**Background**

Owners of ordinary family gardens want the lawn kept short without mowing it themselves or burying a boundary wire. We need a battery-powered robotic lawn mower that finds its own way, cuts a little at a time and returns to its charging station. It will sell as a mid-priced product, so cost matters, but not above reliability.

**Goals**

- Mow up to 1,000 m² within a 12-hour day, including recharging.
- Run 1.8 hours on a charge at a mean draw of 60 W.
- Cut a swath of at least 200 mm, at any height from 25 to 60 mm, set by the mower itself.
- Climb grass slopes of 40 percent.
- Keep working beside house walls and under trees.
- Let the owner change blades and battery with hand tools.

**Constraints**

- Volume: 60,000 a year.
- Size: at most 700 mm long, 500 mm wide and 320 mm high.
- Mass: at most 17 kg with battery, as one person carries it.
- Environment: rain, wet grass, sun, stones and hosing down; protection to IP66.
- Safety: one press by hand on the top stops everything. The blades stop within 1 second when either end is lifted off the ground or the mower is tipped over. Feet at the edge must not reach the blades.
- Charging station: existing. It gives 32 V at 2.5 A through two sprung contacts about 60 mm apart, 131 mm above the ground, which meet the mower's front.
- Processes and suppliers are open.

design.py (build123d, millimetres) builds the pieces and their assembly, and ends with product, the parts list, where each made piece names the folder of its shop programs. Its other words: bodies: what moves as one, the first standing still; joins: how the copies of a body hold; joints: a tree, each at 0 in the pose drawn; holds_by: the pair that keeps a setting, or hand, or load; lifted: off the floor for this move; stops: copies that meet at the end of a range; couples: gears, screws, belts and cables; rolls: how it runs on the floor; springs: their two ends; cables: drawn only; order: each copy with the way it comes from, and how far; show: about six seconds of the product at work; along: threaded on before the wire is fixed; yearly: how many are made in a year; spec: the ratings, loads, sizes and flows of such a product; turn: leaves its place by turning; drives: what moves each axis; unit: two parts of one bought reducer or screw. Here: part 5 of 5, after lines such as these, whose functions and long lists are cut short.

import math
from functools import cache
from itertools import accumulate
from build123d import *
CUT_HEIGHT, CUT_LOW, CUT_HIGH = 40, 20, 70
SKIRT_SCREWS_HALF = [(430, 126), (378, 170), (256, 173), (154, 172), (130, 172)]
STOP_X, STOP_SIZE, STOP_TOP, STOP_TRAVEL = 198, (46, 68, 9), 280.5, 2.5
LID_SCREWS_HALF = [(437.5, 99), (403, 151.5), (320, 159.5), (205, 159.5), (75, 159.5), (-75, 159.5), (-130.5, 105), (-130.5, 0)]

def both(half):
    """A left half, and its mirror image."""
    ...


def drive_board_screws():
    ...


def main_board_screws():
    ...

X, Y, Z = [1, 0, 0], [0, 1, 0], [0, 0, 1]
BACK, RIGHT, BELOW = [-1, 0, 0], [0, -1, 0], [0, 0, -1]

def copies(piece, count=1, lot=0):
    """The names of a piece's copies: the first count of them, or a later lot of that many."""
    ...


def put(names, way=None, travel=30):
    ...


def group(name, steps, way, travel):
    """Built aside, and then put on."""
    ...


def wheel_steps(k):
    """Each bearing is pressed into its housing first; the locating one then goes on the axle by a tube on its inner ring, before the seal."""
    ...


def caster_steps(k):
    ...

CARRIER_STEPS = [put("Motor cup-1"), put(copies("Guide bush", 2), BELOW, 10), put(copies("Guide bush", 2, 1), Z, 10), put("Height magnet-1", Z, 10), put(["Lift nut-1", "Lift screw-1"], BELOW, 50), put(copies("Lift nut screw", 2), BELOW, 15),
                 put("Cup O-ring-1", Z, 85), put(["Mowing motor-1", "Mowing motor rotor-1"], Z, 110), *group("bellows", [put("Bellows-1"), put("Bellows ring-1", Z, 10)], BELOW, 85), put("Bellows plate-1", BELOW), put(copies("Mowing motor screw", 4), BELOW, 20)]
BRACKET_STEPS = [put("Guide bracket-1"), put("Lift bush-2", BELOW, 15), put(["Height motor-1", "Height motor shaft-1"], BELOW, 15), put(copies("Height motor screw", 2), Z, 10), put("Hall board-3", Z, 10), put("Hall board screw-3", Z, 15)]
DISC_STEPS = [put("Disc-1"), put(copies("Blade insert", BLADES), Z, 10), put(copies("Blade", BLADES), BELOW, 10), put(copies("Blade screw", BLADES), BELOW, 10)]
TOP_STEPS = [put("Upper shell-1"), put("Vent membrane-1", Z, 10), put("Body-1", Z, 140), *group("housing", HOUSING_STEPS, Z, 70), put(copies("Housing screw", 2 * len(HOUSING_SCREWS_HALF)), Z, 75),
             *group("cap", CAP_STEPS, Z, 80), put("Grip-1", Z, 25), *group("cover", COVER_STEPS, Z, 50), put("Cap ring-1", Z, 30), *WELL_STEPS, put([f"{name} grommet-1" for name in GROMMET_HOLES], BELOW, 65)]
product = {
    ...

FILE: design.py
    "order": [
        put("Chassis-1"), put("Lift bush-1", Z, 10),
        *group("carrier", CARRIER_STEPS, Z, 110), put(copies("Bellows screw", 4), Z, 40), put(copies("Guide rod", 2), Z, 70),
        *group("bracket", BRACKET_STEPS, Z, 50), put(copies("Bracket screw", 4), Z, 95), put("Lift gear-1", Z, 10), put("Pinion-1", Z, 10), put("Module cover-1", Z, 15), put(copies("Module cover screw", 2), Z, 15),
        *caster_steps(0), *caster_steps(1),
        put(copies("Contact O-ring", 2), X, 10), put("Charging socket-1", X, 10), put(copies("Charging contact", 2), X, 40), put(copies("Contact stud", 2), X, 60),
        put(copies("Contact washer", 2), BACK, 10), put(copies("Ring terminal", 2), BACK, 10), put(copies("Wave washer", 2), BACK, 10), put(copies("Contact nut", 2), BACK, 10),
        *wheel_steps(0), *wheel_steps(1),
        put("Speaker foam-1", Z, 10), put("Speaker-1", Z, 10), put("Speaker bracket-1", Z, 15), put(copies("Speaker screw", 2), Z, 15), put("Locator cell-1", Z, 30), put("Cellular antenna-1", RIGHT, 8),
        *group("main", [put("Main board-1"), put("Cell pad-1", BELOW, 10)], Z, 40), put("Drive board-1", Z, 40), put(copies("Board screw", len(drive_board_screws() + main_board_screws())), Z, 15),
        put("Battery socket-1", BELOW, 65), put(copies("Cable clip", 4), Z, 30), put(copies("Clip screw", 4), Z, 30), put("Shell seal-1", Z, 10),
        *group("top", TOP_STEPS, Z, 250), put(copies("Shell screw", len(both(LID_SCREWS_HALF))), BELOW, 30),
        put("Battery pad-2", BELOW, 55), put("Battery plug-1", BELOW, 40), put("Battery-1", BELOW, 50), *group("hatch", [put("Battery hatch-1"), put(["Hatch gasket-1", "Battery pad-1"], Z, 10)], BELOW, 10), put(copies("Hatch screw", 6), BELOW, 20),
        put("Skirt-1", BELOW, 150), put(copies("Skirt screw", 2 * len(SKIRT_SCREWS_HALF)), BELOW, 20), put("Rear bumper-1", BELOW, 75), put("Rear sill-1", BELOW, 10), put(copies("Bumper screw", 4), BELOW, 20),
        put("Front cover-1", BELOW, 15), put(copies("Front cover screw", 4), BELOW, 15),
        put("Disc hub-1", BELOW, 20), *group("hub screw", [put("Hub screw-1"), put("Hub washer-1", Z, 15)], BELOW, 20), *group("disc", DISC_STEPS, BELOW, 20), put(copies("Disc screw", 3), BELOW, 15),
    ],
    "show": [
        {"move": {"height": CUT_HIGH - CUT_HEIGHT}, "seconds": 1},
        {"light": True, "move": {"height": CUT_LOW - CUT_HEIGHT, "disc": 360}, "seconds": 1.2},
        {"move": {"roll": 500, "disc": 2160}, "seconds": 2.2, "steady": True},
        {"move": {"left caster.turn": 180, "right caster.turn": 180, "disc": 2520}, "seconds": 0.6},
        {"move": {"roll": 250, "disc": 3240}, "seconds": 1, "steady": True},
        {"move": {"stop key": -STOP_TRAVEL}, "seconds": 0.4},
    ],
    "spec": {"size": [635, 446, 288], "grams": 14700, "volts": 21.6, "watts": 60, "run_hours": 1.8, "ip": 66},
}
